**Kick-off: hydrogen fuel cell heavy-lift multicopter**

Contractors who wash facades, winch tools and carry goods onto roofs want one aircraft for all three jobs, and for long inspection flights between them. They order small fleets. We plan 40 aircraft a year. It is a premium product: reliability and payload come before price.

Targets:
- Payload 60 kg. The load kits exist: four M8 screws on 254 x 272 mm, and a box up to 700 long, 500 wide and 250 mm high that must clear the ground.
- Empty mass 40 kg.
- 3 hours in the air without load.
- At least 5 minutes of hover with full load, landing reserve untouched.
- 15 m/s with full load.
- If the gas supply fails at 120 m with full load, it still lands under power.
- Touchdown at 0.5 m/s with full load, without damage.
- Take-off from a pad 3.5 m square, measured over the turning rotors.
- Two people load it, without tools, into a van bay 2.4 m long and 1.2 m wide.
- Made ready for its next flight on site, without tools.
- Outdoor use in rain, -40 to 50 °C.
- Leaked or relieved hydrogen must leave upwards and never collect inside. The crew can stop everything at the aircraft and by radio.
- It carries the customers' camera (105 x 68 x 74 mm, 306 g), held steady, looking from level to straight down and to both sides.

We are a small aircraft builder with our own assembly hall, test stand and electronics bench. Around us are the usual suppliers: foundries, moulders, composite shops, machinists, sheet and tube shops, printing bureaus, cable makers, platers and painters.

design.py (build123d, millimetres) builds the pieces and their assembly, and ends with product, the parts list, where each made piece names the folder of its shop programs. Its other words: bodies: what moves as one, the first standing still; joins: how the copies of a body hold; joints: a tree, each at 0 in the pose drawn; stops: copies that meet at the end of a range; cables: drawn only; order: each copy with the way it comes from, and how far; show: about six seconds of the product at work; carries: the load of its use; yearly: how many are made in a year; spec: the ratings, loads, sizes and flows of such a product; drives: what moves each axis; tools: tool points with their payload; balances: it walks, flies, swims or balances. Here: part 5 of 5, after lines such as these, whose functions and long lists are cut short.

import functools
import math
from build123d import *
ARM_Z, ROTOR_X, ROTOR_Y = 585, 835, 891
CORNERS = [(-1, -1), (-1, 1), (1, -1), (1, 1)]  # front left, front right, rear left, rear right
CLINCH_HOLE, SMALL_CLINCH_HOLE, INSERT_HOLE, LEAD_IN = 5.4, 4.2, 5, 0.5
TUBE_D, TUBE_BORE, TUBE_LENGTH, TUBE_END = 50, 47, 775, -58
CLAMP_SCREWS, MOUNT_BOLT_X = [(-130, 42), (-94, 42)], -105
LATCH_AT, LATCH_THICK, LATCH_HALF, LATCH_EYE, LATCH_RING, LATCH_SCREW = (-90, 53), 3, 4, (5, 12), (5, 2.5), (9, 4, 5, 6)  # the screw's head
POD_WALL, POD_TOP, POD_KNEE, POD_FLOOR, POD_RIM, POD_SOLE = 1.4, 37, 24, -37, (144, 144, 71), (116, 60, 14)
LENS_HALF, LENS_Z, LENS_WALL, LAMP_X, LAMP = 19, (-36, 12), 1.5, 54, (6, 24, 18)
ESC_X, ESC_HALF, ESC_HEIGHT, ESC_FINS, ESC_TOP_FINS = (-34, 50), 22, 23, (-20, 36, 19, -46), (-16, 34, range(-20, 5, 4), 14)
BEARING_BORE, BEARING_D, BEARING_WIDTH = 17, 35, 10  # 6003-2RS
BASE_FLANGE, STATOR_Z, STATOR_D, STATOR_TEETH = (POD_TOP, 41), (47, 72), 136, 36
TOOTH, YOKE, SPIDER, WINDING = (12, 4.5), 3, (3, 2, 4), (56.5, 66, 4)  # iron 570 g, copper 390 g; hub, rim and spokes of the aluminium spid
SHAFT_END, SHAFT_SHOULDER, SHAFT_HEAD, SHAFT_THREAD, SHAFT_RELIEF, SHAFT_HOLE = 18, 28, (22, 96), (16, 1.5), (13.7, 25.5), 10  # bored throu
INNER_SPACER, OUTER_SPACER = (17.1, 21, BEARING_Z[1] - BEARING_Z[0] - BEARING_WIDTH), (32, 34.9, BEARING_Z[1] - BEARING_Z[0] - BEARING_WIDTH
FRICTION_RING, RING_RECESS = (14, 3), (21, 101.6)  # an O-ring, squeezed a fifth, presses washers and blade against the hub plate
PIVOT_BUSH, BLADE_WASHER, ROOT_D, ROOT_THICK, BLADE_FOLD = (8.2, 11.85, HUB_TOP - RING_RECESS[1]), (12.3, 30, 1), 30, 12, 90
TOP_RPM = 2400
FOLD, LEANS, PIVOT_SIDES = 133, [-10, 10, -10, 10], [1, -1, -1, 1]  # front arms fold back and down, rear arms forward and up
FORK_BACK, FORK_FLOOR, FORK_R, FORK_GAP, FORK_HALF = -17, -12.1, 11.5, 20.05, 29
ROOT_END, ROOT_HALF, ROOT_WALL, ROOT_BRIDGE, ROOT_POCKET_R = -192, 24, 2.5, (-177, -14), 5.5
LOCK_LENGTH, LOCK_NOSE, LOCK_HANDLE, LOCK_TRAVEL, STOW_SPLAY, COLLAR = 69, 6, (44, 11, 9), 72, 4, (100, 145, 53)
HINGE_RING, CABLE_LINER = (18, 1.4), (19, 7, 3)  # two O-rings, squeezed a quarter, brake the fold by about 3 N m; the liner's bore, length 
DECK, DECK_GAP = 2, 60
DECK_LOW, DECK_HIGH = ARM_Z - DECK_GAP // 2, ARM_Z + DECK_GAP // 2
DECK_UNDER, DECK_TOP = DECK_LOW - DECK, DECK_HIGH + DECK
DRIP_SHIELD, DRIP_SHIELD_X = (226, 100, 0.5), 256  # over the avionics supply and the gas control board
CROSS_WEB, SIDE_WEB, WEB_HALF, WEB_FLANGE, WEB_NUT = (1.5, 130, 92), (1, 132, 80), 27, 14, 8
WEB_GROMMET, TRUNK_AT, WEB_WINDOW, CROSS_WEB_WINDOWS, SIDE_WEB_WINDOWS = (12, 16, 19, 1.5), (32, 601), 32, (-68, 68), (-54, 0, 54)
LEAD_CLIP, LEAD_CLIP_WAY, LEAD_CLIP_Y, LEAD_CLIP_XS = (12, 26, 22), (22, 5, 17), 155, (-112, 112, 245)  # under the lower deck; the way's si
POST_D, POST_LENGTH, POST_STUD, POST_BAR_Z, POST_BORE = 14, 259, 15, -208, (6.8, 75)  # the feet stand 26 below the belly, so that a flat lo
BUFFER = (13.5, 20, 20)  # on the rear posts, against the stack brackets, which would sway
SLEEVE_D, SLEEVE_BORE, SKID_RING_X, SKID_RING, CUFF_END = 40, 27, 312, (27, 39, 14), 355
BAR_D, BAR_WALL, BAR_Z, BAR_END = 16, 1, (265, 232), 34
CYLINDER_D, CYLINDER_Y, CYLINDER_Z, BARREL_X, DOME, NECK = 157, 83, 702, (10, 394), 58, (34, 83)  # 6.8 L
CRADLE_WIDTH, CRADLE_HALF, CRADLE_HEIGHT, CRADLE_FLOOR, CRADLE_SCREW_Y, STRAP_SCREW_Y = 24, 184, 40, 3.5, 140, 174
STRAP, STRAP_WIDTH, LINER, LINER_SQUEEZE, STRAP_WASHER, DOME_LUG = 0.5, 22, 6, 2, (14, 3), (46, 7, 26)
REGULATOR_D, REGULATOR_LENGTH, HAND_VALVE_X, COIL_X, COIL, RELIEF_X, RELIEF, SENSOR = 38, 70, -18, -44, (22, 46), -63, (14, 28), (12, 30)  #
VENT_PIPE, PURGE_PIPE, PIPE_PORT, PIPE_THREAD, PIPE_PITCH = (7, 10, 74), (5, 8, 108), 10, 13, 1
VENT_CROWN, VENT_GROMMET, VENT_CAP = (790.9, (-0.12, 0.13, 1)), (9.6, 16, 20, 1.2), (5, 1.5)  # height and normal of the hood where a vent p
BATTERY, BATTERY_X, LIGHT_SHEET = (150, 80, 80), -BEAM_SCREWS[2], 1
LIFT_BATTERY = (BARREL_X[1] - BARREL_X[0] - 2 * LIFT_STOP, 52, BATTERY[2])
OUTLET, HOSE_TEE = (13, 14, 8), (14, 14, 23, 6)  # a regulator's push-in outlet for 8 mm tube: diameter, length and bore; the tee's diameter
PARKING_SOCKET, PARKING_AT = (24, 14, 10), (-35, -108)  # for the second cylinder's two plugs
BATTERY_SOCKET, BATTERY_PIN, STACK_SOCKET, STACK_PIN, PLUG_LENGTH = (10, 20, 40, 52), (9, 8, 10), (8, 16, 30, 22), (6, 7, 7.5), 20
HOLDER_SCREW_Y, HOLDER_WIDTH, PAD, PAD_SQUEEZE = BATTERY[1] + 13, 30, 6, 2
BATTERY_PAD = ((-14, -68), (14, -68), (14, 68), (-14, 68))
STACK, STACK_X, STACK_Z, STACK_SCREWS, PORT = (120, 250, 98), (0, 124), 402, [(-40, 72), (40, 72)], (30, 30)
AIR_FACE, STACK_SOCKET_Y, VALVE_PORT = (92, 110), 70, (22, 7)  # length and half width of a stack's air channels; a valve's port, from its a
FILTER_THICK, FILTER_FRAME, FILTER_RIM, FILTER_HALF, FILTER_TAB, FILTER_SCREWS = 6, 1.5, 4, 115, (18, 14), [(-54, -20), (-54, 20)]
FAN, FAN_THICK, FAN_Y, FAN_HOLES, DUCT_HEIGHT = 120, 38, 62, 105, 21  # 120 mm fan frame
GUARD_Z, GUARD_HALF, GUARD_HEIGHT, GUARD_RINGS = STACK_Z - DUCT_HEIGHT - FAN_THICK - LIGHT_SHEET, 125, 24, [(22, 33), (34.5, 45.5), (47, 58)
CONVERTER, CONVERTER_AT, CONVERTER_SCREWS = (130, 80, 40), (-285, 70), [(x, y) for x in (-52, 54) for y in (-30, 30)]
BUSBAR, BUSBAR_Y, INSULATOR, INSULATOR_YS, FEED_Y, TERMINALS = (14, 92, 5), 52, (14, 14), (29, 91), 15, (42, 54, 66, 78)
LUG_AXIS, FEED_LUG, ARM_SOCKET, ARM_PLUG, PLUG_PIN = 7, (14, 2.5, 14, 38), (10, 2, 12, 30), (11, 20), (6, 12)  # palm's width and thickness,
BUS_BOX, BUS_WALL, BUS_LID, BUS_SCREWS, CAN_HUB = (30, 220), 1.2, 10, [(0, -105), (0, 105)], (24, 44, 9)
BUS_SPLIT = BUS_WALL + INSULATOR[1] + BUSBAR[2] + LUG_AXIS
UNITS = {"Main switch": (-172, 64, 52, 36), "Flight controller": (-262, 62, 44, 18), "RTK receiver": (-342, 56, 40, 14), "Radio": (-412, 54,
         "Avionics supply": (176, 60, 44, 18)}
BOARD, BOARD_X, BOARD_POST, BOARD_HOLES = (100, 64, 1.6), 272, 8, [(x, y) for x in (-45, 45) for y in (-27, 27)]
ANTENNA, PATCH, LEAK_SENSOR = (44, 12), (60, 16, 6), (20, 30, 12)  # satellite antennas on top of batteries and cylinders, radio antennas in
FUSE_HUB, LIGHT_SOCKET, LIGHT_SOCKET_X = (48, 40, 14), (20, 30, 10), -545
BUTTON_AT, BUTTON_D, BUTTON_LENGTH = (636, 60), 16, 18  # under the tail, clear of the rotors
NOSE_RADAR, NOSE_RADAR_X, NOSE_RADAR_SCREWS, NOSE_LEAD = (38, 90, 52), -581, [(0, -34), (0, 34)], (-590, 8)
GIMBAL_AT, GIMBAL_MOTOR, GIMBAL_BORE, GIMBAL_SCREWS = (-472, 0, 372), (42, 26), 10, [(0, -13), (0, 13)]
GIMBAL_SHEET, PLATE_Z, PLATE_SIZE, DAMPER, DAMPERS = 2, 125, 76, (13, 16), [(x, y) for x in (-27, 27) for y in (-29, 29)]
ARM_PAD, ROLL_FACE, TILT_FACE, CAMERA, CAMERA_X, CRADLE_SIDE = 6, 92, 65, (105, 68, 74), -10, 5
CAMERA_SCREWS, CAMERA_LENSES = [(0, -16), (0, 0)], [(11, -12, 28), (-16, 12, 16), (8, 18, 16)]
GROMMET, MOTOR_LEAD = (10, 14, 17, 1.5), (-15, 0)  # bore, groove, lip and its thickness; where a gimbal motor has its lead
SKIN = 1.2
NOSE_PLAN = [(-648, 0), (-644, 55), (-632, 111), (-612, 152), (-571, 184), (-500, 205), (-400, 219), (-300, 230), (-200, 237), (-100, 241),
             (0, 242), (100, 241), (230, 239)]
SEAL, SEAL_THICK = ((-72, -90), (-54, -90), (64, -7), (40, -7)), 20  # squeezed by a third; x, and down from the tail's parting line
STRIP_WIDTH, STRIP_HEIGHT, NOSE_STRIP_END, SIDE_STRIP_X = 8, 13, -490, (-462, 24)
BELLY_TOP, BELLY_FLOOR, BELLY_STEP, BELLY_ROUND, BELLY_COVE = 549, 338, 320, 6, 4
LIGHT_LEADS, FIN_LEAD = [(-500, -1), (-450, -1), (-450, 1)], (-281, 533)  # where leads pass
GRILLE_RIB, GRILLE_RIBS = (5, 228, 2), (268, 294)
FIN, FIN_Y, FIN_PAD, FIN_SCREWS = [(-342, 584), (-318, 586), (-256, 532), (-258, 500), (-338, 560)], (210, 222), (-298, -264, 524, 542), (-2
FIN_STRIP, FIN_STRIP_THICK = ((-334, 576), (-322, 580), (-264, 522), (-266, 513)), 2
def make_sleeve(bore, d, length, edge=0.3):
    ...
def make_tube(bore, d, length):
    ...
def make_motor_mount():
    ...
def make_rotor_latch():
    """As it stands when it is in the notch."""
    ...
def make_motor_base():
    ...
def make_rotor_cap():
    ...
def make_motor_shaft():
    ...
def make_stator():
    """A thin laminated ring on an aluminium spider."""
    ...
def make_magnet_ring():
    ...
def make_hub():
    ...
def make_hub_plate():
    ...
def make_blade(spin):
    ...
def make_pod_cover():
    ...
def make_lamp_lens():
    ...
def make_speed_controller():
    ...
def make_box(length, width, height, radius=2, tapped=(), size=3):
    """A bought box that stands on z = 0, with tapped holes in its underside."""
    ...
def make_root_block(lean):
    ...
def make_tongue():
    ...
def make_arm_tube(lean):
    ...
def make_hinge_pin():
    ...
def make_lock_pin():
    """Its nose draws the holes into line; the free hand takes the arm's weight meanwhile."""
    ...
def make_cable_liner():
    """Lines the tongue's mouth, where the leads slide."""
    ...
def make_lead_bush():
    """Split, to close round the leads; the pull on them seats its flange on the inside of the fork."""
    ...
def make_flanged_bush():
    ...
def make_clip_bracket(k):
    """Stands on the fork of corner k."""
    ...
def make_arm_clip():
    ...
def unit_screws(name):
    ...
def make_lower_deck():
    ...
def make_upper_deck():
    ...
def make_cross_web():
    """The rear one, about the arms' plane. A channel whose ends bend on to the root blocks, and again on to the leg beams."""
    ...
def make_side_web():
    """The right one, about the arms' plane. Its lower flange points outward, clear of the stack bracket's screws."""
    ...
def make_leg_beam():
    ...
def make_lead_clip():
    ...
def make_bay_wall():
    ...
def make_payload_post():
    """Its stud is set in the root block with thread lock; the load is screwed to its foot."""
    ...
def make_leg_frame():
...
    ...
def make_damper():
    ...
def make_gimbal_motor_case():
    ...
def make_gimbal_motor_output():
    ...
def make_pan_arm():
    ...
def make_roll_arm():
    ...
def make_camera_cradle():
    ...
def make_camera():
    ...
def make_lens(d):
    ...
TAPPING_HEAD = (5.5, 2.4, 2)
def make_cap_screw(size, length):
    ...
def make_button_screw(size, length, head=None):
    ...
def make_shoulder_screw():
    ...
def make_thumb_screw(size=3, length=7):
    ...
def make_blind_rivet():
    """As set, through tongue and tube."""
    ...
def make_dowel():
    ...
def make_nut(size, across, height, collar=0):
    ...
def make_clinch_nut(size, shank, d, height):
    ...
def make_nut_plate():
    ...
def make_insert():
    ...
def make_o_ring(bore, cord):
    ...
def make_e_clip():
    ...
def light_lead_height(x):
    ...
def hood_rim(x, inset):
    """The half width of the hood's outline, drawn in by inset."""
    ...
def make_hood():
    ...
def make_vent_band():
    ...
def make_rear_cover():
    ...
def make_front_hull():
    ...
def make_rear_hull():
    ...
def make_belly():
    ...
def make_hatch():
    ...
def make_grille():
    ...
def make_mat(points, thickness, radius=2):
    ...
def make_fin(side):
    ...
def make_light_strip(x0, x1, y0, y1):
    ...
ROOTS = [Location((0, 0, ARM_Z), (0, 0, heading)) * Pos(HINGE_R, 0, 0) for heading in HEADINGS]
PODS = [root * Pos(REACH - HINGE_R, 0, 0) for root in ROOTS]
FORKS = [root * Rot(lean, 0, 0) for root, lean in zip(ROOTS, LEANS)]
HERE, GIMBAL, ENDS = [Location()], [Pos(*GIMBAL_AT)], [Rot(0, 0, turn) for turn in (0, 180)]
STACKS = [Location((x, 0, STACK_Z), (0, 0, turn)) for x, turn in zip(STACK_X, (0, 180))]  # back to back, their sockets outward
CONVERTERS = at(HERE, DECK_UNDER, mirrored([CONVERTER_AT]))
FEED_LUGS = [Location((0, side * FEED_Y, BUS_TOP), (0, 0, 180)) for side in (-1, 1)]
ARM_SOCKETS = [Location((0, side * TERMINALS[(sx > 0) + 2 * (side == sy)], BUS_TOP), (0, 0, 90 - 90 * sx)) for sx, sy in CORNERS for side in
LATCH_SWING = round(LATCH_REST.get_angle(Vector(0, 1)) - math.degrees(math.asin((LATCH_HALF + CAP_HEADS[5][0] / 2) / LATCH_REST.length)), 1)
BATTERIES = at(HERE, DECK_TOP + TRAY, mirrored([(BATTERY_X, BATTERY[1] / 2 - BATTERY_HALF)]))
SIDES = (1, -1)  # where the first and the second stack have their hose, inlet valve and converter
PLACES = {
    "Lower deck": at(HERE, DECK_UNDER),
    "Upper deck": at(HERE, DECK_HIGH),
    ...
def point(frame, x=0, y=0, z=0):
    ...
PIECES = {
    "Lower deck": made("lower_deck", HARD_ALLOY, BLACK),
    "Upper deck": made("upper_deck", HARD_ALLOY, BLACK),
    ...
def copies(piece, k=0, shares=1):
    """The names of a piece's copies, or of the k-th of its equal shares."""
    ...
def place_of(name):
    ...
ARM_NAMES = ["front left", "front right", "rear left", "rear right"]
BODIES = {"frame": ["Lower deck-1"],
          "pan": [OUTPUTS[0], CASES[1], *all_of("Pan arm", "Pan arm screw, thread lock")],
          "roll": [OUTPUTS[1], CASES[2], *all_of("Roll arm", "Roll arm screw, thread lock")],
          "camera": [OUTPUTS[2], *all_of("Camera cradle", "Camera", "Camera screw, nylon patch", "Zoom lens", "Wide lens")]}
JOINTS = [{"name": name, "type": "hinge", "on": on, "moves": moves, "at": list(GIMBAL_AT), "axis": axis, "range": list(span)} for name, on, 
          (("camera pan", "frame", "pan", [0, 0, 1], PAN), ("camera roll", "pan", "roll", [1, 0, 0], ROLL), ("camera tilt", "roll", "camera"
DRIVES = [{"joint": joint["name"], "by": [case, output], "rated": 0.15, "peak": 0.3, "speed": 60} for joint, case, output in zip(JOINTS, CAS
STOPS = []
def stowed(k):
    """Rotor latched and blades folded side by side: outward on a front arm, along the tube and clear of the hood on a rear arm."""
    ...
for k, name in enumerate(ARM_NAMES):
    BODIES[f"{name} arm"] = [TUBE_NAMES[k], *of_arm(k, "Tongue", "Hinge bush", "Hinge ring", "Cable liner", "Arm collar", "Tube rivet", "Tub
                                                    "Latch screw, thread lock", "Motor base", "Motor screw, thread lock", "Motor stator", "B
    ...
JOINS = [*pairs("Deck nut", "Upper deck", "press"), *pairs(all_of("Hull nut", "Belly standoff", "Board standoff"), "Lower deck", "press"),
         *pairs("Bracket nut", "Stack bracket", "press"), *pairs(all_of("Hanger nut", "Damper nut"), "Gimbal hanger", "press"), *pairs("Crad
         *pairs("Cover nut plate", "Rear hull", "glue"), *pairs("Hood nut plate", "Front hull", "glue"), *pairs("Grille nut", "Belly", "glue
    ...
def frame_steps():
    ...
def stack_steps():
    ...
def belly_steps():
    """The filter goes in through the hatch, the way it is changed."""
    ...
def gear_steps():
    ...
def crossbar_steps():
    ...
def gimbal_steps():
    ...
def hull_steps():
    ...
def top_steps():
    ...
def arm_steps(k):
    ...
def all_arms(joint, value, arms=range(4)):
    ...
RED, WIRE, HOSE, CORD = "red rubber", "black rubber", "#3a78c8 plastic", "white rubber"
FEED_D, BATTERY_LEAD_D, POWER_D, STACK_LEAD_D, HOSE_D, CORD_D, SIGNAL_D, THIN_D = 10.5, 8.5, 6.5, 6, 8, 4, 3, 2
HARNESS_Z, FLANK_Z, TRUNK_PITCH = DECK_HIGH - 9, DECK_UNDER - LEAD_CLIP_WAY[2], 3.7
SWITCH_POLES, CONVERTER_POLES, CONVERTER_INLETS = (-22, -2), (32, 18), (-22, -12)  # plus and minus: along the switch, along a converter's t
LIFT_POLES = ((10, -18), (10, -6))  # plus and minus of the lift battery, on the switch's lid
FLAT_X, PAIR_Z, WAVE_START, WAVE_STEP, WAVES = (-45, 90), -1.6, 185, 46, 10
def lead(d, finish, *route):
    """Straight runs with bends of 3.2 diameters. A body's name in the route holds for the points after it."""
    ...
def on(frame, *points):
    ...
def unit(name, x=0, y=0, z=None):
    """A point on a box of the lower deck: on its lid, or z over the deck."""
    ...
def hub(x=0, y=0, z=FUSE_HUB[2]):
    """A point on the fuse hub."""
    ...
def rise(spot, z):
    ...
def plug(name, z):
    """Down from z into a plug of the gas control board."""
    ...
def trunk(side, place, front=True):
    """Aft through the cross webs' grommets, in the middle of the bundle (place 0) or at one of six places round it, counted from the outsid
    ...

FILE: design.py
def arm_leads(k):
    """The three leads cross the hinge laced flat in a braid, edge on to its axis, so that each bends to no less than 30 mm. Folding draws 95 mm of them out of the tube, where they lie in waves
    that hold 110 mm. A silicone cord from the braid to the mount's bolt, stretched from 400 to 595, draws them back with 8 N; the bush in the root block takes its pull."""
    (sx, sy), root, fork, pod, arm = CORNERS[k], ROOTS[k], FORKS[k], PODS[k], f"{ARM_NAMES[k]} arm"
    top, hub_top, apart = POD_FLOOR + POD_WALL + ESC_HEIGHT, point(PLACES["CAN hub"][0], z=2)[2], POWER_D / 2 + 0.05

    def through_arm(z, before, after, lane, wave):
        waves = [(WAVE_START + WAVE_STEP * (n + 1), lane, wave * (-1) ** n * (1 if 0 < n < WAVES - 1 else 0.8)) for n in range(WAVES)]
        return [*on(fork, ((ROOT_END + FLAT_X[0]) / 2, *before), (FLAT_X[0], 0, z), (FORK_FLOOR, 0, z)), arm,
                *on(fork, (-4, 0, z), (FLAT_X[1], 0, z), ((FLAT_X[1] + WAVE_START) / 2 - 10, *after), (WAVE_START - 20, lane, PAIR_Z), (WAVE_START, lane, PAIR_Z), *waves),
                *on(pod, (TUBE_END - 70, lane, -9), (TUBE_END - 6, lane, -9))]

    leads = [lead(CORD_D, CORD, arm, *on(fork, (FLAT_X[1] + 60, -8, PAIR_Z), (WAVE_START + 20, -10, 0)), *on(pod, (MOUNT_BOLT_X - 2, -10, 0)))]
    for pole, finish in enumerate((RED, WIRE)):
        side, socket, turning = 2 * pole - 1, ARM_SOCKETS[2 * k + pole], 0.8 * apart
        y, start, entry = apart * side, point(socket, ARM_SOCKET[3] + ARM_PLUG[1], 0, LUG_AXIS), point(root, ROOT_END - 16, apart * side * sx, PAIR_Z)
        if side == sy:
            approach = [(sx * 66, start[1], start[2]), entry]
        else:
            run = sx * (80 + 7 * sy)
            approach = [(run, start[1], ARM_Z + 4), (run, sy * 10, ARM_Z + 8), (run, sy * 58, ARM_Z + 8), entry]
        route = through_arm(PAIR_Z - y, (turning * side * sx, PAIR_Z - turning * side), (turning * side, PAIR_Z - turning * side), y, 26)
        leads.append(lead(POWER_D, finish, start, *approach, *route, *on(pod, (-44, y, -17.5), (ESC_X[0], y, -17.5))))
    over = PAIR_Z + 2 * apart + SIGNAL_D / 2 + 0.05
    leads.append(lead(SIGNAL_D, WIRE, (sx * 6, sy * CAN_HUB[1] / 2, hub_top), (sx * 6, sy * 50, hub_top), (sx * 60, sy * 80, hub_top), point(root, ROOT_END - 16, 0, 8),
                      *through_arm(over, (0, over), (6, over - 2), 10, 21), *on(pod, (-46, 6, 6), (-24, 0, 6), (-24, 0, top))))
    leads += [lead(STACK_LEAD_D, WIRE, *on(pod, (x, 15, top), (x, 60, 18), (x, 60, STATOR_Z[0] - WINDING[2]))) for x in (-8, 0, 8)]
    return [*leads, lead(THIN_D, WIRE, *on(pod, (42, 0, top), (42, 0, 2), (LAMP_X + 3, 0, 2), (LAMP_X + 3, 0, LAMP[2] - 26)))]


def gas_lines(n):
    """The feed hose, and the leads of the gas control board, for stack n."""
    side, neck, level, port = SIDES[n], BARREL_X[0] - NECK[1], 520, Vector(point(PLACES["Inlet valve"][n], VALVE_PORT[0], 0, VALVE_PORT[1]))
    y, coil, valve_end, lane = side * CYLINDER_Y, CYLINDER_Z + COIL[1], Vector(point(PLACES["Purge valve"][n], z=38)), -side * (LEAD_CLIP_Y + 8)
    purge, cylinder, pressure = plug(f"purge valve {n + 1}", 586 - 4 * n), plug(f"cylinder valve {n + 1}", HARNESS_Z - 6 * n), plug(f"pressure {n + 1}", HARNESS_Z + 4)
    outer, inner = trunk(side, 2, False), trunk(side, 3, False)
    tee, (_, middle, leg, _) = PLACES["Hose tee"][0], HOSE_TEE
    if n == 0:
        feed = on(tee, (-middle - leg, 0, 0), (-middle - leg - 34, 0, 0))
        valve = [*rise((neck + COIL_X, y, coil), coil + 12), (neck + COIL_X, outer[0][1], coil + 12), (*outer[0][:2], 640)]
        gauge = rise((neck + HAND_VALVE_X, y, CYLINDER_Z - SENSOR[1]), 655)
    else:
        feed = [*on(tee, (-middle, -leg, 0), (-middle, -2 * leg, 0)), (-190, y, CYLINDER_Z)]
        valve, gauge = (on(PLACES["Parking socket"][0], (x, 0, PARKING_SOCKET[2]), (x, 0, 38)) for x in (-8, 0))
        valve += [(outer[0][0] - 12, outer[0][1], 640), (outer[0][0] - 12, *outer[0][1:])]
    return [lead(HOSE_D, HOSE, *feed, (-190, side * 100, level), (-85, port.Y, level), (port.X, port.Y, level), tuple(port)),
            lead(SIGNAL_D, WIRE, tuple(valve_end), *rise((valve_end.X, valve_end.Y - side * 13, valve_end.Z), level - 20), (valve_end.X, lane, FLANK_Z), (268, lane, FLANK_Z),
                 *rise((purge[0][0] + 10 * n, -side * 60, FLANK_Z), purge[0][2]), *purge),
            lead(SIGNAL_D, WIRE, *valve, *outer, (200, side * 38, cylinder[0][2]), *cylinder),
            lead(SIGNAL_D, WIRE, *gauge, (-45, inner[0][1], 635), (-45, *inner[0][1:]), inner[1], (200, side * 25, pressure[0][2]), *pressure)]


def fuel_cell_leads(n):
    """From stack n to its converter, and on to the main switch. They keep clear of the filter's way out."""
    stack, converter, side, face = STACKS[n], CONVERTERS[n], SIDES[n], CONVERTER_AT[0] + CONVERTER[0] / 2
    flank, outlet = CONVERTER_AT[1] + CONVERTER[1] / 2, -STACK[0] / 2 - STACK_SOCKET[0] - PLUG_LENGTH
    leads = [lead(SIGNAL_D, WIRE, *rise((CONVERTER_AT[0] + 10, side * 58, DECK_UNDER), DECK_LOW + 11), unit("Flight controller", -13, side * 22, 11))]
    for pole, (finish, (_, height)) in enumerate(zip((RED, WIRE), pins(STACK_SOCKET, STACK_PIN))):
        start, end = point(stack, outlet, STACK_SOCKET_Y, height), point(converter, CONVERTER[0] / 2, 0, CONVERTER_INLETS[pole])
        if n == 0:
            between = rise((-160 + 12 * pole, *start[1:]), end[2])
        else:
            between = [(start[0] + 24, *start[1:]), *rise((start[0] + 24, 10 * pole - 138, start[2]), end[2]), (150, *end[1:])]
        top, inlet = point(converter, CONVERTER_POLES[pole]), unit("Main switch", SWITCH_POLES[pole], side * UNITS["Main switch"][2] / 2, 20 + 9 * pole)
        leads += [lead(STACK_LEAD_D, finish, start, *between, end), lead(STACK_LEAD_D, finish, *rise(top, inlet[2]), (inlet[0], top[1], inlet[2]), inlet)]
    fans, lanes = GUARD_Z - STACK_Z, [LEAD_CLIP_Y + step for step in (-8, -4, 0, 4)]
    starts = [on(stack, (-PORT[0], STACK[1] / 2, 48), (-PORT[0], lanes[0], 48)),
              *[on(stack, (-FAN / 2, way * FAN_Y, fans + up), (-FAN / 2 - 12, way * FAN_Y, fans + up), (-FAN / 2 - 12, y, fans + up)) for way, y, up in ((1, lanes[1], 22), (-1, lanes[2], 18))],
              on(stack, (PORT[0], lanes[3], PORT[1] + 9.5))]
    for k, start in enumerate(starts):  # thermistor, fans and inlet valve
        lane = start[-1][1]
        leads.append(lead(SIGNAL_D if k else THIN_D, WIRE, *start, (start[-1][0], lane, FLANK_Z), (face - 10 - 6 * k, lane, FLANK_Z), (face - 10 - 6 * k, side * flank, FLANK_Z)))
    return leads


def supply_leads():
    outlet, face, z = BATTERY[0] / 2 + BATTERY_SOCKET[0] + PLUG_LENGTH, UNITS["Main switch"][1] / 2, TRUNK_AT[1]
    leads = [lead(FEED_D, finish, point(lug, FEED_LUG[3], 0, LUG_AXIS), unit("Main switch", face, lug.position.Y, BUS_SPLIT)) for lug, finish in zip(FEED_LUGS, (RED, WIRE))]
    for battery, converter, side in zip(BATTERIES, CONVERTERS[::-1], (-1, 1)):
        for finish, pole, (_, height) in zip((RED, WIRE), SWITCH_POLES, pins(BATTERY_SOCKET, BATTERY_PIN)):
            x, y, level = point(battery, outlet, 0, height)
            leads.append(lead(BATTERY_LEAD_D, finish, (x, y, level), (x + 12, y, level), *rise(unit("Main switch", pole, side * 17), level)[::-1]))
        x, y, level = point(battery, outlet, 0, BATTERY_SOCKET[3])
        leads.append(lead(THIN_D, WIRE, (x, y, level), (x + 8, y, level), (x + 8, y + side * 16, level), (x + 8, y + side * 16, z), *rise(point(converter), z)[::-1]))
    lift = PLACES["Battery plug"][-1]
    for finish, pole, (_, height) in zip((RED, WIRE), LIFT_POLES, pins(BATTERY_SOCKET, BATTERY_PIN)):
        start, inlet = on(lift, (outlet, 0, height), (outlet + 30, 0, height)), unit("Main switch", *pole)
        leads.append(lead(BATTERY_LEAD_D, finish, *start, (inlet[0] + 50, inlet[1], start[0][2]), *rise(inlet, start[0][2])[::-1]))
    leads.append(lead(THIN_D, WIRE, *on(lift, (outlet, 0, BATTERY_SOCKET[3]), (outlet + 40, 0, BATTERY_SOCKET[3])), *rise((-208, -66, 650), z - 6),
                      *rise(point(CONVERTERS[1], 0, -14), z - 6)[::-1]))
    front, rear = trunk(1, 4)
    return [*leads, lead(SIGNAL_D, WIRE, *rise(unit("Main switch", 12, 23), z), front, rear, *rise(unit("Avionics supply", -6, 10), z)[::-1])]


def avionics_leads():
    z, low, sensor = HARNESS_Z, DECK_LOW + 9, point(PLACES["Leak sensor"][0], -LEAK_SENSOR[0] / 2, 0, 6)
    front, rear = (point(place, ANTENNA[0] / 2, 0, 4) for place in PLACES["Satellite antenna"])
    can, socket, leak = point(PLACES["CAN hub"][0], -CAN_HUB[0] / 2, 0, 6), PLACES["Light socket"][0], trunk(-1, 4, False)
    leads = [lead(SIGNAL_D, WIRE, *rise(unit("Avionics supply", -20, 16), z - 14), *trunk(1, 5)[::-1], (-215, 30, z - 8), *rise(unit("Flight controller", 22, 14), z - 8)[::-1]),
             lead(4, WIRE, *rise(unit("Avionics supply", 4, -12), z - 5), (160, -32, z - 5), *trunk(-1, 0)[::-1], (-270, -32, z - 5), *rise(hub(18, -7), z - 5)[::-1]),
             lead(SIGNAL_D, WIRE, hub(FUSE_HUB[0] / 2, -10, 2), unit("Flight controller", -31, -10, 16)),
             lead(SIGNAL_D, WIRE, *rise(hub(8, -14), z - 9), (-290, -34, z - 9), *trunk(-1, 6), (200, -34, z - 12), *plug("supply", z - 12)),
             lead(THIN_D, WIRE, *rise(unit("Flight controller", 10, 18), z - 8), (-235, 35, z - 8), *trunk(1, 6), (220, 34, z - 12), (290, 36, z - 12), *plug("serial", z - 12)),
             lead(THIN_D, WIRE, sensor, (-30, 0, sensor[2]), (-30, 0, 665), (-30, leak[0][1], 635), (-30, *leak[0][1:]), leak[1], (160, -25, z - 13), (200, -14, z - 19), *plug("leak", z - 19)),
             lead(THIN_D, WIRE, *rise((*BUTTON_AT, DECK_LOW + BUTTON_LENGTH), z - 5), (440, 42, z - 5), (190, 44, z - 5), *trunk(1, 1)[::-1], (-170, 38, z + 4), *rise(unit("Main switch", 22, 4), z + 4)[::-1]),
             lead(THIN_D, WIRE, *rise(unit("Radio", 20, -16), z + 2), (-300, -14, z + 2), (-222, -12, z + 2), (-222, -12, DECK_LOW + 28), unit("Main switch", -32, -12, 28)),
             lead(THIN_D, WIRE, can, (-50, 0, can[2]), (-80, TRUNK_AT[0], z + 3), (-110, *TRUNK_AT), trunk(1, 0)[0], (-215, 27, z - 2), *rise(unit("Flight controller", 16, 4), z - 4)[::-1]),
             lead(THIN_D, WIRE, unit("Main switch", -32, 0, 10), unit("Flight controller", 31, 0, 10)),
             lead(THIN_D, WIRE, unit("Flight controller", -31, 0, 8), unit("RTK receiver", 28, 0, 8)),
             lead(THIN_D, WIRE, unit("Flight controller", -31, 10, 16), hub(FUSE_HUB[0] / 2, 10, 2)),
             lead(SIGNAL_D, WIRE, hub(-FUSE_HUB[0] / 2, 12, 2), unit("Radio", UNITS["Radio"][1] / 2, 12, 16)),
             lead(SIGNAL_D, WIRE, front, (-258, 0, front[2]), (-258, 0, z - 14), (-290, 34, z - 22), unit("RTK receiver", 10, 34, 9), unit("RTK receiver", 10, 20, 9)),
             lead(SIGNAL_D, WIRE, rear, (416, 0, rear[2]), (446, 0, 730), (446, 0, z - 5), (400, -40, z - 5), (190, -44, z - 5), *trunk(-1, 1)[::-1], (-240, -40, z - 5), (-290, -40, z - 22),
                  unit("RTK receiver", 10, -36, 9), unit("RTK receiver", 10, -20, 9)),
             lead(SIGNAL_D, WIRE, *rise((NOSE_LEAD[0], 0, DECK_UNDER), low + 12), (-560, -30, low + 12), (-400, -30, z - 10), *rise(hub(-16, -14), z - 10)[::-1]),
             lead(THIN_D, WIRE, point(socket, LIGHT_SOCKET[0] / 2, 10, 5), (-480, 28, low), (-410, 30, z - 14), *rise(hub(-20, 4), z - 14)[::-1])]
    for side, antenna in zip((-1, 1), PLACES["Radio antenna"]):
        x, height = FIN_LEAD
        leads += [lead(THIN_D, WIRE, *on(antenna, (0, 0, PATCH[2]), (0, 0, 26)), (-385, side * 80, 520), (-402, side * 50, low), unit("Radio", 10, side * 22, 9)),
                  lead(THIN_D, WIRE, (x, side * FIN_Y[1], height), (x, side * 135, height), (x, side * 135, z - 10), *rise(hub(0, side * 16), z - 10)[::-1])]
    for n, (x, side) in enumerate(LIGHT_LEADS):  # their loops let the hood rise by a hand's length before they are unplugged
        height, rim = light_lead_height(x), hood_rim(x, 0.5 + STRIP_WIDTH)
        leads.append(lead(THIN_D, WIRE, (x, side * rim, height), (x, side * (rim - 30), height), (-460, side * (60 + 12 * n), 640), (-585, side * (56 + 12 * n), z - 18 + 5 * n),
                          *rise(point(socket, 0, 9 * n - 9, LIGHT_SOCKET[2]), z - 18 + 5 * n)[::-1]))
    return leads


def gimbal_leads():
    """12 V and data from the fuse hub to the camera and to each motor, side by side through the hollow shafts."""
    frame, apart, behind, spot = GIMBAL[0], SIGNAL_D + 0.1, ROLL_FACE + 20, MOTOR_LEAD[0]

    def down(x, y, height, z=PLATE_Z + 20):
        start = hub(-FUSE_HUB[0] / 2, y, height)
        return [start, (GIMBAL_AT[0] + x, *start[1:]), point(frame, x, y, z)]

    return [lead(SIGNAL_D, WIRE, *down(0, 0, 7), "pan", *on(frame, (0, 0, 82), (24, 15, 82), (behind, 15, 24), (behind, 0, 0)),
                 "roll", *on(frame, (56.5, 0, 0), (56.5, -24, 4), (55, -46, 18), (28, -84, 18), (0, -84, 0)), "camera", *on(frame, (0, -CAMERA[1] / 2, 0))),
            lead(SIGNAL_D, WIRE, *down(-apart, 0, 10.5, PLATE_Z + 44), *on(frame, (spot, 0, PLATE_Z + 24), (spot, 0, PLATE_Z))),
            lead(SIGNAL_D, WIRE, *down(0, -apart, 7), "pan", *on(frame, (0, -apart, 82), (24, spot, 82), (behind, spot, 24), (behind, spot, 0), (ROLL_FACE, spot, 0))),
            lead(SIGNAL_D, WIRE, *down(0, apart, 7), "pan", *on(frame, (0, apart, 82), (24, 18.5, 82), (behind - 3, 18.5, 27), (behind - 3, 0, apart)),
                 "roll", *on(frame, (56.5, 0, apart), (56.5, -24, 7.5), (55, -46, 21.5), (28, -84, 21.5), (spot, -84, 21.5), (spot, -84, 0), (spot, -TILT_FACE, 0)))]


CABLES = [*supply_leads(), *gas_lines(0), *gas_lines(1), *fuel_cell_leads(0), *fuel_cell_leads(1), *avionics_leads(), *gimbal_leads(), *[cable for k in range(4) for cable in arm_leads(k)]]

if __name__ == "__main__":
    assembly = Compound(children=[
        PLACES["Lower deck"][0] * make_lower_deck(),  # Lower deck-1
        PLACES["Upper deck"][0] * make_upper_deck(),  # Upper deck-1
        PLACES["Drip shield"][0] * make_box(*DRIP_SHIELD, 8),  # Drip shield-1
        *[place * piece for piece in [make_root_block(LEANS[0])] for place in PLACES["Root block A"]],  # Root block A
        *[place * piece for piece in [make_root_block(LEANS[1])] for place in PLACES["Root block B"]],  # Root block B
        *[place * piece for piece in [make_dowel()] for place in PLACES["Root dowel"]],  # Root dowel
        *[place * piece for piece in [make_leg_beam()] for place in PLACES["Leg beam"]],  # Leg beam

        *[place * piece for piece in [make_button_screw(5, 10)] for place in PLACES["Lower deck screw, thread lock"]],  # Lower deck screw, thread lock
        *[place * piece for piece in [make_button_screw(5, 10)] for place in PLACES["Upper deck screw, thread lock"]],  # Upper deck screw, thread lock
        *[place * piece for piece in [make_cross_web()] for place in PLACES["Cross web"]],  # Cross web
        *[place * piece for piece in [make_side_web()] for place in PLACES["Side web"]],  # Side web
        *[place * piece for piece in [make_clinch_nut(4, CLINCH_HOLE, 7.9, 2)] for place in PLACES["Cross web nut"]],  # Cross web nut
        *[place * piece for piece in [make_clinch_nut(4, CLINCH_HOLE, 7.9, 2)] for place in PLACES["Side web nut"]],  # Side web nut
        *[place * piece for piece in [make_grommet(WEB_GROMMET, CROSS_WEB[0])] for place in PLACES["Web grommet"]],  # Web grommet
        *[place * piece for piece in [make_button_screw(5, 12)] for place in PLACES["Web bolt"]],  # Web bolt
        *[place * piece for piece in [make_nut(5, 8, 4.7, 1.5)] for place in PLACES["Web bolt nut"]],  # Web bolt nut
        *[place * piece for piece in [make_button_screw(5, 10)] for place in PLACES["Tab screw, thread lock"]],  # Tab screw, thread lock
        *[place * piece for piece in [make_button_screw(4, 6)] for place in PLACES["Lower web screw, thread lock"]],  # Lower web screw, thread lock
        *[place * piece for piece in [make_button_screw(4, 6)] for place in PLACES["Upper web screw, thread lock"]],  # Upper web screw, thread lock
        *[place * piece for piece in [make_lead_clip()] for place in PLACES["Lead clip"]],  # Lead clip
        *[place * piece for piece in [make_spacer(7, DECK_GAP, 4, 10)] for place in PLACES["Deck pillar"]],  # Deck pillar
        *[place * piece for piece in [make_button_screw(4, 8)] for place in PLACES["Lower pillar screw, thread lock"]],  # Lower pillar screw, thread lock
        *[place * piece for piece in [make_button_screw(4, 8)] for place in PLACES["Upper pillar screw, thread lock"]],  # Upper pillar screw, thread lock
        *[place * piece for piece in [make_clinch_nut(4, CLINCH_HOLE, 7.9, 2)] for place in PLACES["Deck nut"]],  # Deck nut
        *[place * piece for piece in [make_clinch_nut(3, SMALL_CLINCH_HOLE, 6.3, 1.5)] for place in PLACES["Hull nut"]],  # Hull nut
        *[place * piece for piece in [make_payload_post()] for place in PLACES["Payload post"]],  # Payload post
        *[place * piece for piece in [make_tube(*BUFFER)] for place in PLACES["Stack buffer"]],  # Stack buffer
        *[place * piece for piece in [make_bay_wall()] for place in PLACES["Bay wall"]],  # Bay wall
        *[place * piece for piece in [make_button_screw(3, 8)] for place in PLACES["Bay wall screw, nylon patch"]],  # Bay wall screw, nylon patch
        *[place * piece for piece in [make_leg_frame()] for place in PLACES["Leg frame"]],  # Leg frame
        *[place * piece for piece in [make_leg_socket(1)] for place in PLACES["Leg socket A"]],  # Leg socket A
        *[place * piece for piece in [make_leg_socket(-1)] for place in PLACES["Leg socket B"]],  # Leg socket B
        *[place * piece for piece in [make_cap_screw(5, 16)] for place in PLACES["Socket screw, thread lock"]],  # Socket screw, thread lock
        *[place * piece for piece in [make_button_screw(5, 10)] for place in PLACES["Socket stay screw, thread lock"]],  # Socket stay screw, thread lock
        *[place * piece for piece in [make_cap_screw(5, 45)] for place in PLACES["Leg bolt"]],  # Leg bolt
        *[place * piece for piece in [make_nut(5, 8, 4.7, 1.5)] for place in PLACES["Leg nut"]],  # Leg nut
        *[place * piece for piece in [make_tube(SLEEVE_BORE, SLEEVE_D, 2 * SKID_RING_X)] for place in PLACES["Skid sleeve"]],  # Skid sleeve
        *[place * piece for piece in [make_tube(*SKID_RING)] for place in PLACES["Skid ring"]],  # Skid ring
        *[place * piece for piece in [make_tube(SLEEVE_BORE, SLEEVE_D, CUFF_END - SKID_RING_X - SKID_RING[2])] for place in PLACES["Skid cuff"]],  # Skid cuff
        *[place * piece for piece in [make_tee()] for place in PLACES["Tee"]],  # Tee
        *[place * piece for piece in [make_cap_screw(4, 20)] for place in PLACES["Tee screw"]],  # Tee screw
        *[place * piece for piece in [make_nut(4, 7, 3.2, 1.8)] for place in PLACES["Tee nut"]],  # Tee nut
        PLACES["Front crossbar"][0] * make_crossbar(BAR_Z[0]),  # Front crossbar-1
        PLACES["Rear crossbar"][0] * make_crossbar(BAR_Z[1]),  # Rear crossbar-1
        *[place * piece for piece in [make_cap_screw(4, 30)] for place in PLACES["Crossbar bolt"]],  # Crossbar bolt
        *[place * piece for piece in [make_nut(4, 7, 3.2, 1.8)] for place in PLACES["Crossbar nut"]],  # Crossbar nut
        *[place * piece for piece in [make_tongue()] for place in PLACES["Tongue"]],  # Tongue
        *[place * piece for piece in [make_flanged_bush()] for place in PLACES["Hinge bush"]],  # Hinge bush
        *[place * piece for piece in [make_o_ring(*HINGE_RING)] for place in PLACES["Hinge ring"]],  # Hinge ring
        *[place * piece for piece in [make_cable_liner()] for place in PLACES["Cable liner"]],  # Cable liner
        *[place * piece for piece in [make_lead_bush()] for place in PLACES["Lead bush"]],  # Lead bush
        *[place * piece for piece in [make_hinge_pin()] for place in PLACES["Hinge pin"]],  # Hinge pin
        *[place * piece for piece in [make_e_clip()] for place in PLACES["Hinge pin clip"]],  # Hinge pin clip
        *[place * piece for piece in [make_lock_pin()] for place in PLACES["Lock pin"]],  # Lock pin
        *[place * piece for piece in [make_arm_tube(LEANS[0])] for place in PLACES["Arm tube A"]],  # Arm tube A
        *[place * piece for piece in [make_arm_tube(LEANS[1])] for place in PLACES["Arm tube B"]],  # Arm tube B
        *[place * piece for piece in [make_tube(TUBE_D, COLLAR[2], COLLAR[1] - COLLAR[0])] for place in PLACES["Arm collar"]],  # Arm collar
        *[place * piece for piece in [make_blind_rivet()] for place in PLACES["Tube rivet"]],  # Tube rivet
        *[place * piece for piece in [make_cap_screw(4, 65)] for place in PLACES["Tube bolt"]],  # Tube bolt
        *[place * piece for piece in [make_nut(4, 7, 3.2, 1.8)] for place in PLACES["Tube nut"]],  # Tube nut
        PLACES["Front left clip bracket"][0] * make_clip_bracket(0),  # Front left clip bracket-1
        PLACES["Front right clip bracket"][0] * make_clip_bracket(1),  # Front right clip bracket-1
        PLACES["Rear left clip bracket"][0] * make_clip_bracket(2),  # Rear left clip bracket-1
        PLACES["Rear right clip bracket"][0] * make_clip_bracket(3),  # Rear right clip bracket-1
        *[place * piece for piece in [make_cap_screw(5, 20)] for place in PLACES["Clip bracket screw, thread lock"]],  # Clip bracket screw, thread lock
        *[place * piece for piece in [make_arm_clip()] for place in PLACES["Arm clip"]],  # Arm clip
        *[place * piece for piece in [make_button_screw(4.2, 13, (8, 3.5, 2.5))] for place in PLACES["Arm clip screw"]],  # Arm clip screw
        *[place * piece for piece in [make_motor_mount()] for place in PLACES["Motor mount"]],  # Motor mount
        *[place * piece for piece in [make_cap_screw(5, 20)] for place in PLACES["Clamp screw, thread lock"]],  # Clamp screw, thread lock
        *[place * piece for piece in [make_rotor_latch()] for place in PLACES["Rotor latch"]],  # Rotor latch
        *[place * piece for piece in [make_o_ring(*LATCH_RING)] for place in PLACES["Latch ring"]],  # Latch ring
        *[place * piece for piece in [make_shoulder_screw()] for place in PLACES["Latch screw, thread lock"]],  # Latch screw, thread lock
        *[place * piece for piece in [make_motor_base()] for place in PLACES["Motor base"]],  # Motor base
        *[place * piece for piece in [make_cap_screw(6, 16)] for place in PLACES["Motor screw, thread lock"]],  # Motor screw, thread lock
        *[place * piece for piece in [make_stator()] for place in PLACES["Motor stator"]],  # Motor stator
        *[place * piece for piece in [make_tube(23.6, BEARING_D, BEARING_WIDTH)] for place in PLACES["Bearing outer ring"]],  # Bearing outer ring
        *[place * piece for piece in [make_tube(BEARING_BORE, 23, BEARING_WIDTH)] for place in PLACES["Bearing inner ring"]],  # Bearing inner ring
        *[place * piece for piece in [make_sleeve(*OUTER_SPACER)] for place in PLACES["Outer spacer"]],  # Outer spacer
        *[place * piece for piece in [make_sleeve(*INNER_SPACER)] for place in PLACES["Inner spacer"]],  # Inner spacer
        *[place * piece for piece in [make_motor_shaft()] for place in PLACES["Motor shaft"]],  # Motor shaft
        *[place * piece for piece in [make_nut(SHAFT_THREAD[0], 24, 8)] for place in PLACES["Shaft nut, thread lock"]],  # Shaft nut, thread lock
        *[place * piece for piece in [make_rotor_cap()] for place in PLACES["Rotor cap"]],  # Rotor cap
        *[place * piece for piece in [make_magnet_ring()] for place in PLACES["Magnet ring"]],  # Magnet ring
        *[place * piece for piece in [make_hub()] for place in PLACES["Propeller hub"]],  # Propeller hub
        *[place * piece for piece in [make_hub_plate()] for place in PLACES["Hub plate"]],  # Hub plate
        *[place * piece for piece in [make_cap_screw(5, 40)] for place in PLACES["Hub screw, thread lock"]],  # Hub screw, thread lock
        *[place * piece for piece in [make_sleeve(*PIVOT_BUSH)] for place in PLACES["Pivot bush"]],  # Pivot bush
        *[place * piece for piece in [make_o_ring(*FRICTION_RING)] for place in PLACES["Friction ring"]],  # Friction ring
        *[place * piece for piece in [make_tube(*BLADE_WASHER)] for place in PLACES["Blade washer"]],  # Blade washer
        *[place * piece for piece in [make_cap_screw(8, 30)] for place in PLACES["Pivot screw, thread lock"]],  # Pivot screw, thread lock
        *[place * piece for piece in [make_blade(-1)] for place in PLACES["Blade CW"]],  # Blade CW
        *[place * piece for piece in [make_blade(1)] for place in PLACES["Blade CCW"]],  # Blade CCW
        *[place * piece for piece in [make_pod_cover()] for place in PLACES["Pod cover"]],  # Pod cover
        *[place * piece for piece in [make_cap_screw(3, 8)] for place in PLACES["Pod screw, thread lock"]],  # Pod screw, thread lock
        *[place * piece for piece in [make_speed_controller()] for place in PLACES["Speed controller"]],  # Speed controller
        *[place * piece for piece in [make_button_screw(3, 6)] for place in PLACES["Controller screw, thread lock"]],  # Controller screw, thread lock
        *[place * piece for piece in [make_box(*LAMP, 1)] for place in PLACES["Pod lamp"]],  # Pod lamp
        *[place * piece for piece in [make_lamp_lens()] for place in PLACES["Lamp lens"]],  # Lamp lens
        PLACES["Hydrogen cylinder"][0] * make_cylinder(),  # Hydrogen cylinder-1
        PLACES["Regulator"][0] * make_regulator(),  # Regulator-1
        PLACES["Hose tee"][0] * make_hose_tee(),  # Hose tee-1
        PLACES["Parking socket"][0] * make_box(*PARKING_SOCKET),  # Parking socket-1
        PLACES["Vent pipe"][0] * make_pipe(VENT_PIPE),  # Vent pipe-1
        PLACES["Vent cap"][0] * make_vent_cap(),  # Vent cap-1
        PLACES["Vent grommet"][0] * make_grommet(VENT_GROMMET, SKIN),  # Vent grommet-1
        PLACES["Vent blank"][0] * make_grommet((0, *VENT_GROMMET[1:]), SKIN),  # Vent blank-1
        *[place * piece for piece in [make_cradle()] for place in PLACES["Cradle"]],  # Cradle
        *[place * piece for piece in [make_insert()] for place in PLACES["Cradle insert"]],  # Cradle insert
        *[place * piece for piece in [make_button_screw(4, 10)] for place in PLACES["Cradle screw, thread lock"]],  # Cradle screw, thread lock
        *[place * piece for piece in [make_cradle_liner(2, CRADLE_WIDTH - 2, CYLINDER_Y, CRADLE_HEIGHT)] for place in PLACES["Saddle liner"]],  # Saddle liner
        *[place * piece for piece in [make_cradle_liner(-DOME_LUG[0], -6, DOME_LUG[1] - 1, DOME_LUG[2])] for place in PLACES["Dome liner"]],  # Dome liner
        *[place * piece for piece in [make_cylinder_strap()] for place in PLACES["Cylinder strap"]],  # Cylinder strap
        *[place * piece for piece in [make_strap_liner()] for place in PLACES["Strap liner"]],  # Strap liner
        *[place * piece for piece in [make_strap_washer()] for place in PLACES["Strap washer"]],  # Strap washer
        *[place * piece for piece in [make_thumb_screw(4, 10)] for place in PLACES["Strap screw"]],  # Strap screw
        PLACES["Leak sensor"][0] * make_box(*LEAK_SENSOR),  # Leak sensor-1
        *[place * piece for piece in [make_battery()] for place in PLACES["Battery"]],  # Battery
        PLACES["Lift battery"][0] * make_battery(LIFT_BATTERY),  # Lift battery-1
        *[place * piece for piece in [make_battery_collar()] for place in PLACES["Battery collar"]],  # Battery collar
        *[place * piece for piece in [make_plug(BATTERY_SOCKET, BATTERY_PIN, battery_face())] for place in PLACES["Battery plug"]],  # Battery plug
        PLACES["Battery tray"][0] * make_battery_tray(),  # Battery tray-1
        *[place * piece for piece in [make_clinch_nut(4, CLINCH_HOLE, 7.9, 2)] for place in PLACES["Tray nut"]],  # Tray nut
        *[place * piece for piece in [make_button_screw(5, 12)] for place in PLACES["Tray screw, thread lock"]],  # Tray screw, thread lock
        PLACES["Battery holder"][0] * make_battery_holder(),  # Battery holder-1
        *[place * piece for piece in [make_mat(BATTERY_PAD, PAD)] for place in PLACES["Battery pad"]],  # Battery pad
        *[place * piece for piece in [make_button_screw(4, 8)] for place in PLACES["Holder screw, thread lock"]],  # Holder screw, thread lock
        *[place * piece for piece in [make_stack()] for place in PLACES["Fuel cell stack"]],  # Fuel cell stack
        *[place * piece for piece in [make_plug(STACK_SOCKET, STACK_PIN, stack_face())] for place in PLACES["Stack plug"]],  # Stack plug
        *[place * piece for piece in [make_stack_bracket()] for place in PLACES["Stack bracket"]],  # Stack bracket
        *[place * piece for piece in [make_clinch_nut(4, CLINCH_HOLE, 7.9, 2)] for place in PLACES["Bracket nut"]],  # Bracket nut
        *[place * piece for piece in [make_button_screw(4, 8)] for place in PLACES["Bracket screw, thread lock"]],  # Bracket screw, thread lock
        *[place * piece for piece in [make_button_screw(4, 10)] for place in PLACES["Stack screw, thread lock"]],  # Stack screw, thread lock
        *[place * piece for piece in [make_valve()] for place in PLACES["Inlet valve"]],  # Inlet valve
        *[place * piece for piece in [make_valve(PURGE_PIPE[1])] for place in PLACES["Purge valve"]],  # Purge valve
        *[place * piece for piece in [make_pipe(PURGE_PIPE)] for place in PLACES["Purge pipe"]],  # Purge pipe
        PLACES["Filter rails"][0] * make_filter_rails(),  # Filter rails-1
        *[place * piece for piece in [make_button_screw(3, 10)] for place in PLACES["Rail screw, nylon patch"]],  # Rail screw, nylon patch
        PLACES["Filter frame"][0] * make_filter_frame(),  # Filter frame-1
        PLACES["Intake filter"][0] * make_mat(filter_outline(), FILTER_THICK, 4),  # Intake filter-1
        *[place * piece for piece in [make_thumb_screw()] for place in PLACES["Filter screw"]],  # Filter screw
        *[place * piece for piece in [make_duct()] for place in PLACES["Fan duct"]],  # Fan duct
        *[place * piece for piece in [make_fan()] for place in PLACES["Stack fan"]],  # Stack fan
        PLACES["Fan guard"][0] * make_fan_guard(),  # Fan guard-1
        *[place * piece for piece in [make_cap_screw(4, 70)] for place in PLACES["Fan screw, thread lock"]],  # Fan screw, thread lock
        *[place * piece for piece in [make_converter()] for place in PLACES["Converter"]],  # Converter
        *[place * piece for piece in [make_button_screw(4, 8)] for place in PLACES["Converter screw, thread lock"]],  # Converter screw, thread lock
        *[place * piece for piece in [make_busbar()] for place in PLACES["Busbar"]],  # Busbar
        PLACES["Bus tray"][0] * make_bus_tray(),  # Bus tray-1
        PLACES["Bus lid"][0] * make_bus_lid(),  # Bus lid-1
        *[place * piece for piece in [make_button_screw(2.9, 9.5, TAPPING_HEAD)] for place in PLACES["Bus lid screw"]],  # Bus lid screw
        PLACES["CAN hub"][0] * make_box(*CAN_HUB),  # CAN hub-1
        *[place * piece for piece in [make_spacer(*INSULATOR, 5, 6.5)] for place in PLACES["Insulator"]],  # Insulator
        *[place * piece for piece in [make_button_screw(5, 8)] for place in PLACES["Insulator screw, thread lock"]],  # Insulator screw, thread lock
        *[place * piece for piece in [make_button_screw(5, 10)] for place in PLACES["Busbar screw, thread lock"]],  # Busbar screw, thread lock
        *[place * piece for piece in [make_lug(FEED_LUG, 6)] for place in PLACES["Cable lug"]],  # Cable lug
        *[place * piece for piece in [make_button_screw(6, 8)] for place in PLACES["Lug screw, thread lock"]],  # Lug screw, thread lock
        *[place * piece for piece in [make_lug(ARM_SOCKET, 5, PLUG_PIN[0])] for place in PLACES["Arm socket"]],  # Arm socket
        *[place * piece for piece in [make_arm_plug()] for place in PLACES["Arm plug"]],  # Arm plug
        *[place * piece for piece in [make_button_screw(5, 8)] for place in PLACES["Terminal screw, thread lock"]],  # Terminal screw, thread lock
        PLACES["Main switch"][0] * make_box(*UNITS["Main switch"][1:], 3, unit_screws("Main switch")),  # Main switch-1
        PLACES["Flight controller"][0] * make_box(*UNITS["Flight controller"][1:], 3, unit_screws("Flight controller")),  # Flight controller-1
        PLACES["RTK receiver"][0] * make_box(*UNITS["RTK receiver"][1:], 3, unit_screws("RTK receiver")),  # RTK receiver-1
        PLACES["Radio"][0] * make_box(*UNITS["Radio"][1:], 3, unit_screws("Radio")),  # Radio-1
        PLACES["Avionics supply"][0] * make_box(*UNITS["Avionics supply"][1:], 3, unit_screws("Avionics supply")),  # Avionics supply-1
        *[place * piece for piece in [make_button_screw(3, 8)] for place in PLACES["Avionics screw, thread lock"]],  # Avionics screw, thread lock
        PLACES["Fuse hub"][0] * make_box(*FUSE_HUB),  # Fuse hub-1
        PLACES["Light socket"][0] * make_box(*LIGHT_SOCKET),  # Light socket-1
        PLACES["Gas control board"][0] * make_gas_board(),  # Gas control board-1
        *[place * piece for piece in [make_tube(3, 4.2, BOARD_POST)] for place in PLACES["Board standoff"]],  # Board standoff
        *[place * piece for piece in [make_button_screw(3, 6)] for place in PLACES["Board screw, thread lock"]],  # Board screw, thread lock
        PLACES["Power button"][0] * make_power_button(),  # Power button-1
        PLACES["Button nut, nylon patch"][0] * make_nut(BUTTON_D, 19, 3),  # Button nut, nylon patch-1
        *[place * piece for piece in [make_antenna()] for place in PLACES["Satellite antenna"]],  # Satellite antenna
        *[place * piece for piece in [make_box(*PATCH)] for place in PLACES["Radio antenna"]],  # Radio antenna
        PLACES["Nose radar"][0] * make_nose_radar(),  # Nose radar-1
        *[place * piece for piece in [make_button_screw(4, 10)] for place in PLACES["Nose radar screw, nylon patch"]],  # Nose radar screw, nylon patch
        PLACES["Hood"][0] * make_hood(),  # Hood-1
        PLACES["Vent band"][0] * make_vent_band(),  # Vent band-1
        PLACES["Rear cover"][0] * make_rear_cover(),  # Rear cover-1
        PLACES["Front hull"][0] * make_front_hull(),  # Front hull-1
        PLACES["Rear hull"][0] * make_rear_hull(),  # Rear hull-1
        PLACES["Belly"][0] * make_belly(),  # Belly-1
        PLACES["Left fin"][0] * make_fin(-1),  # Left fin-1
        PLACES["Right fin"][0] * make_fin(1),  # Right fin-1
        PLACES["Nose light"][0] * make_light_strip(NOSE_PLAN[0][0] - 1, NOSE_STRIP_END, -ROTOR_Y, ROTOR_Y),  # Nose light-1
        PLACES["Left light"][0] * make_light_strip(*SIDE_STRIP_X, -ROTOR_Y, 0),  # Left light-1
        PLACES["Right light"][0] * make_light_strip(*SIDE_STRIP_X, 0, ROTOR_Y),  # Right light-1
        *[place * piece for piece in [make_thumb_screw()] for place in PLACES["Cover screw"]],  # Cover screw
        *[place * piece for piece in [make_nut_plate()] for place in PLACES["Cover nut plate"]],  # Cover nut plate
        *[place * piece for piece in [make_thumb_screw()] for place in PLACES["Hood screw"]],  # Hood screw
        *[place * piece for piece in [make_nut_plate()] for place in PLACES["Hood nut plate"]],  # Hood nut plate
        *[place * piece for piece in [make_button_screw(3, 6)] for place in PLACES["Hull screw, nylon patch"]],  # Hull screw, nylon patch
        *[place * piece for piece in [make_mat(SEAL, SEAL_THICK)] for place in PLACES["Cheek seal"]],  # Cheek seal
        *[place * piece for piece in [make_tube(4, 7.1, DECK_LOW - BELLY_TOP)] for place in PLACES["Belly standoff"]],  # Belly standoff
        *[place * piece for piece in [make_button_screw(4, 6)] for place in PLACES["Belly screw, nylon patch"]],  # Belly screw, nylon patch
        PLACES["Intake grille"][0] * make_grille(),  # Intake grille-1
        *[place * piece for piece in [make_box(*GRILLE_RIB, 1)] for place in PLACES["Grille rib"]],  # Grille rib
        PLACES["Filter hatch"][0] * make_hatch(),  # Filter hatch-1
        *[place * piece for piece in [make_thumb_screw()] for place in PLACES["Hatch screw"]],  # Hatch screw
        *[place * piece for piece in [make_nut_plate()] for place in PLACES["Hatch nut plate"]],  # Hatch nut plate
        *[place * piece for piece in [make_button_screw(3, 8)] for place in PLACES["Grille screw"]],  # Grille screw
        *[place * piece for piece in [make_nut_plate()] for place in PLACES["Grille nut"]],  # Grille nut
        *[place * piece for piece in [make_button_screw(2.9, 9.5, TAPPING_HEAD)] for place in PLACES["Fin screw"]],  # Fin screw
        *[place * piece for piece in [make_mat(FIN_STRIP, FIN_STRIP_THICK)] for place in PLACES["Fin light"]],  # Fin light
        PLACES["Grommet"][0] * make_grommet(GROMMET, DECK),  # Grommet-1
        PLACES["Gimbal hanger"][0] * make_gimbal_hanger(),  # Gimbal hanger-1
        *[place * piece for piece in [make_clinch_nut(4, CLINCH_HOLE, 7.9, 2)] for place in PLACES["Hanger nut"]],  # Hanger nut
        *[place * piece for piece in [make_clinch_nut(3, SMALL_CLINCH_HOLE, 6.3, 1.5)] for place in PLACES["Damper nut"]],  # Damper nut
        *[place * piece for piece in [make_button_screw(4, 8)] for place in PLACES["Hanger screw, thread lock"]],  # Hanger screw, thread lock
        *[place * piece for piece in [make_damper()] for place in PLACES["Gimbal damper"]],  # Gimbal damper
        PLACES["Gimbal plate"][0] * make_gimbal_plate(),  # Gimbal plate-1
        *[place * piece for piece in [make_button_screw(3, 6)] for place in PLACES["Damper screw, thread lock"]],  # Damper screw, thread lock
        *[place * piece for piece in [make_gimbal_motor_case()] for place in PLACES["Gimbal motor case"]],  # Gimbal motor case
        *[place * piece for piece in [make_gimbal_motor_output()] for place in PLACES["Gimbal motor output"]],  # Gimbal motor output
        *[place * piece for piece in [make_button_screw(3, 6)] for place in PLACES["Pan motor screw, thread lock"]],  # Pan motor screw, thread lock
        *[place * piece for piece in [make_button_screw(3, 10)] for place in PLACES["Pan arm screw, thread lock"]],  # Pan arm screw, thread lock
        *[place * piece for piece in [make_button_screw(3, 10)] for place in PLACES["Roll arm screw, thread lock"]],  # Roll arm screw, thread lock
        *[place * piece for piece in [make_button_screw(3, 8)] for place in PLACES["Camera screw, nylon patch"]],  # Camera screw, nylon patch
        PLACES["Pan arm"][0] * make_pan_arm(),  # Pan arm-1
        PLACES["Roll arm"][0] * make_roll_arm(),  # Roll arm-1
        PLACES["Camera cradle"][0] * make_camera_cradle(),  # Camera cradle-1
        PLACES["Camera"][0] * make_camera(),  # Camera-1
        PLACES["Zoom lens"][0] * make_lens(CAMERA_LENSES[0][2]),  # Zoom lens-1
        *[place * piece for piece in [make_lens(CAMERA_LENSES[1][2])] for place in PLACES["Wide lens"]],  # Wide lens
    ])

product = {
    "name": "Hydrogen fuel cell heavy-lift quadcopter drone",
    "yearly": 40,
    "pieces": PIECES,
    "bodies": BODIES,
    "joins": JOINS,
    "joints": JOINTS,
    "stops": STOPS,
    "cables": CABLES,
    "drives": DRIVES,
    "tools": [{"on": name, "at": point(place_of(name), z=-POST_LENGTH), "payload_kg": 15} for name in copies("Payload post")],
    "balances": True,
    "carries": [{"on": copies("Payload post"), "newtons": 590}],
    "order": [*frame_steps(), *stack_steps(), *gear_steps(), *belly_steps(), *crossbar_steps(), *gimbal_steps(), *hull_steps(), *[step for k in range(4) for step in arm_steps(k)], *top_steps()],
    "show": [{"light": True, "move": {**all_arms("rotor", 1440), "camera pan": 60, "camera tilt": -60, "camera roll": 15}, "seconds": 2.5, "steady": True},
             {"move": {**all_arms("rotor", 2880), "camera pan": -60, "camera tilt": 0, "camera roll": -15}, "seconds": 2.5, "steady": True},
             {"move": {**{f"{name} rotor": 2880 + stowed(k)[f"{name} rotor"] for k, name in enumerate(ARM_NAMES)}, "camera pan": 0, "camera roll": 0}, "seconds": 1},
             {"move": all_arms("latch", LATCH_SWING), "seconds": 0.5},
             {"move": {**all_arms("blade 1", BLADE_FOLD), **all_arms("blade 2", -BLADE_FOLD), **all_arms("lock", LOCK_TRAVEL)}, "seconds": 1},
             {"move": all_arms("fold", FOLD, (2, 3)), "seconds": 1.5},
             {"move": all_arms("fold", FOLD, (0, 1)), "seconds": 1.5}],
    # The stacks lift the craft and 1 kg; above that the batteries help, and together they carry the full payload for 6.4 minutes with the reserve left
    "spec": {"grams": 40000, "volts": 67, "watts": 4100, "run_hours": 3, "use": "outdoor", "celsius": [-40, 50], "rpm": TOP_RPM},
}
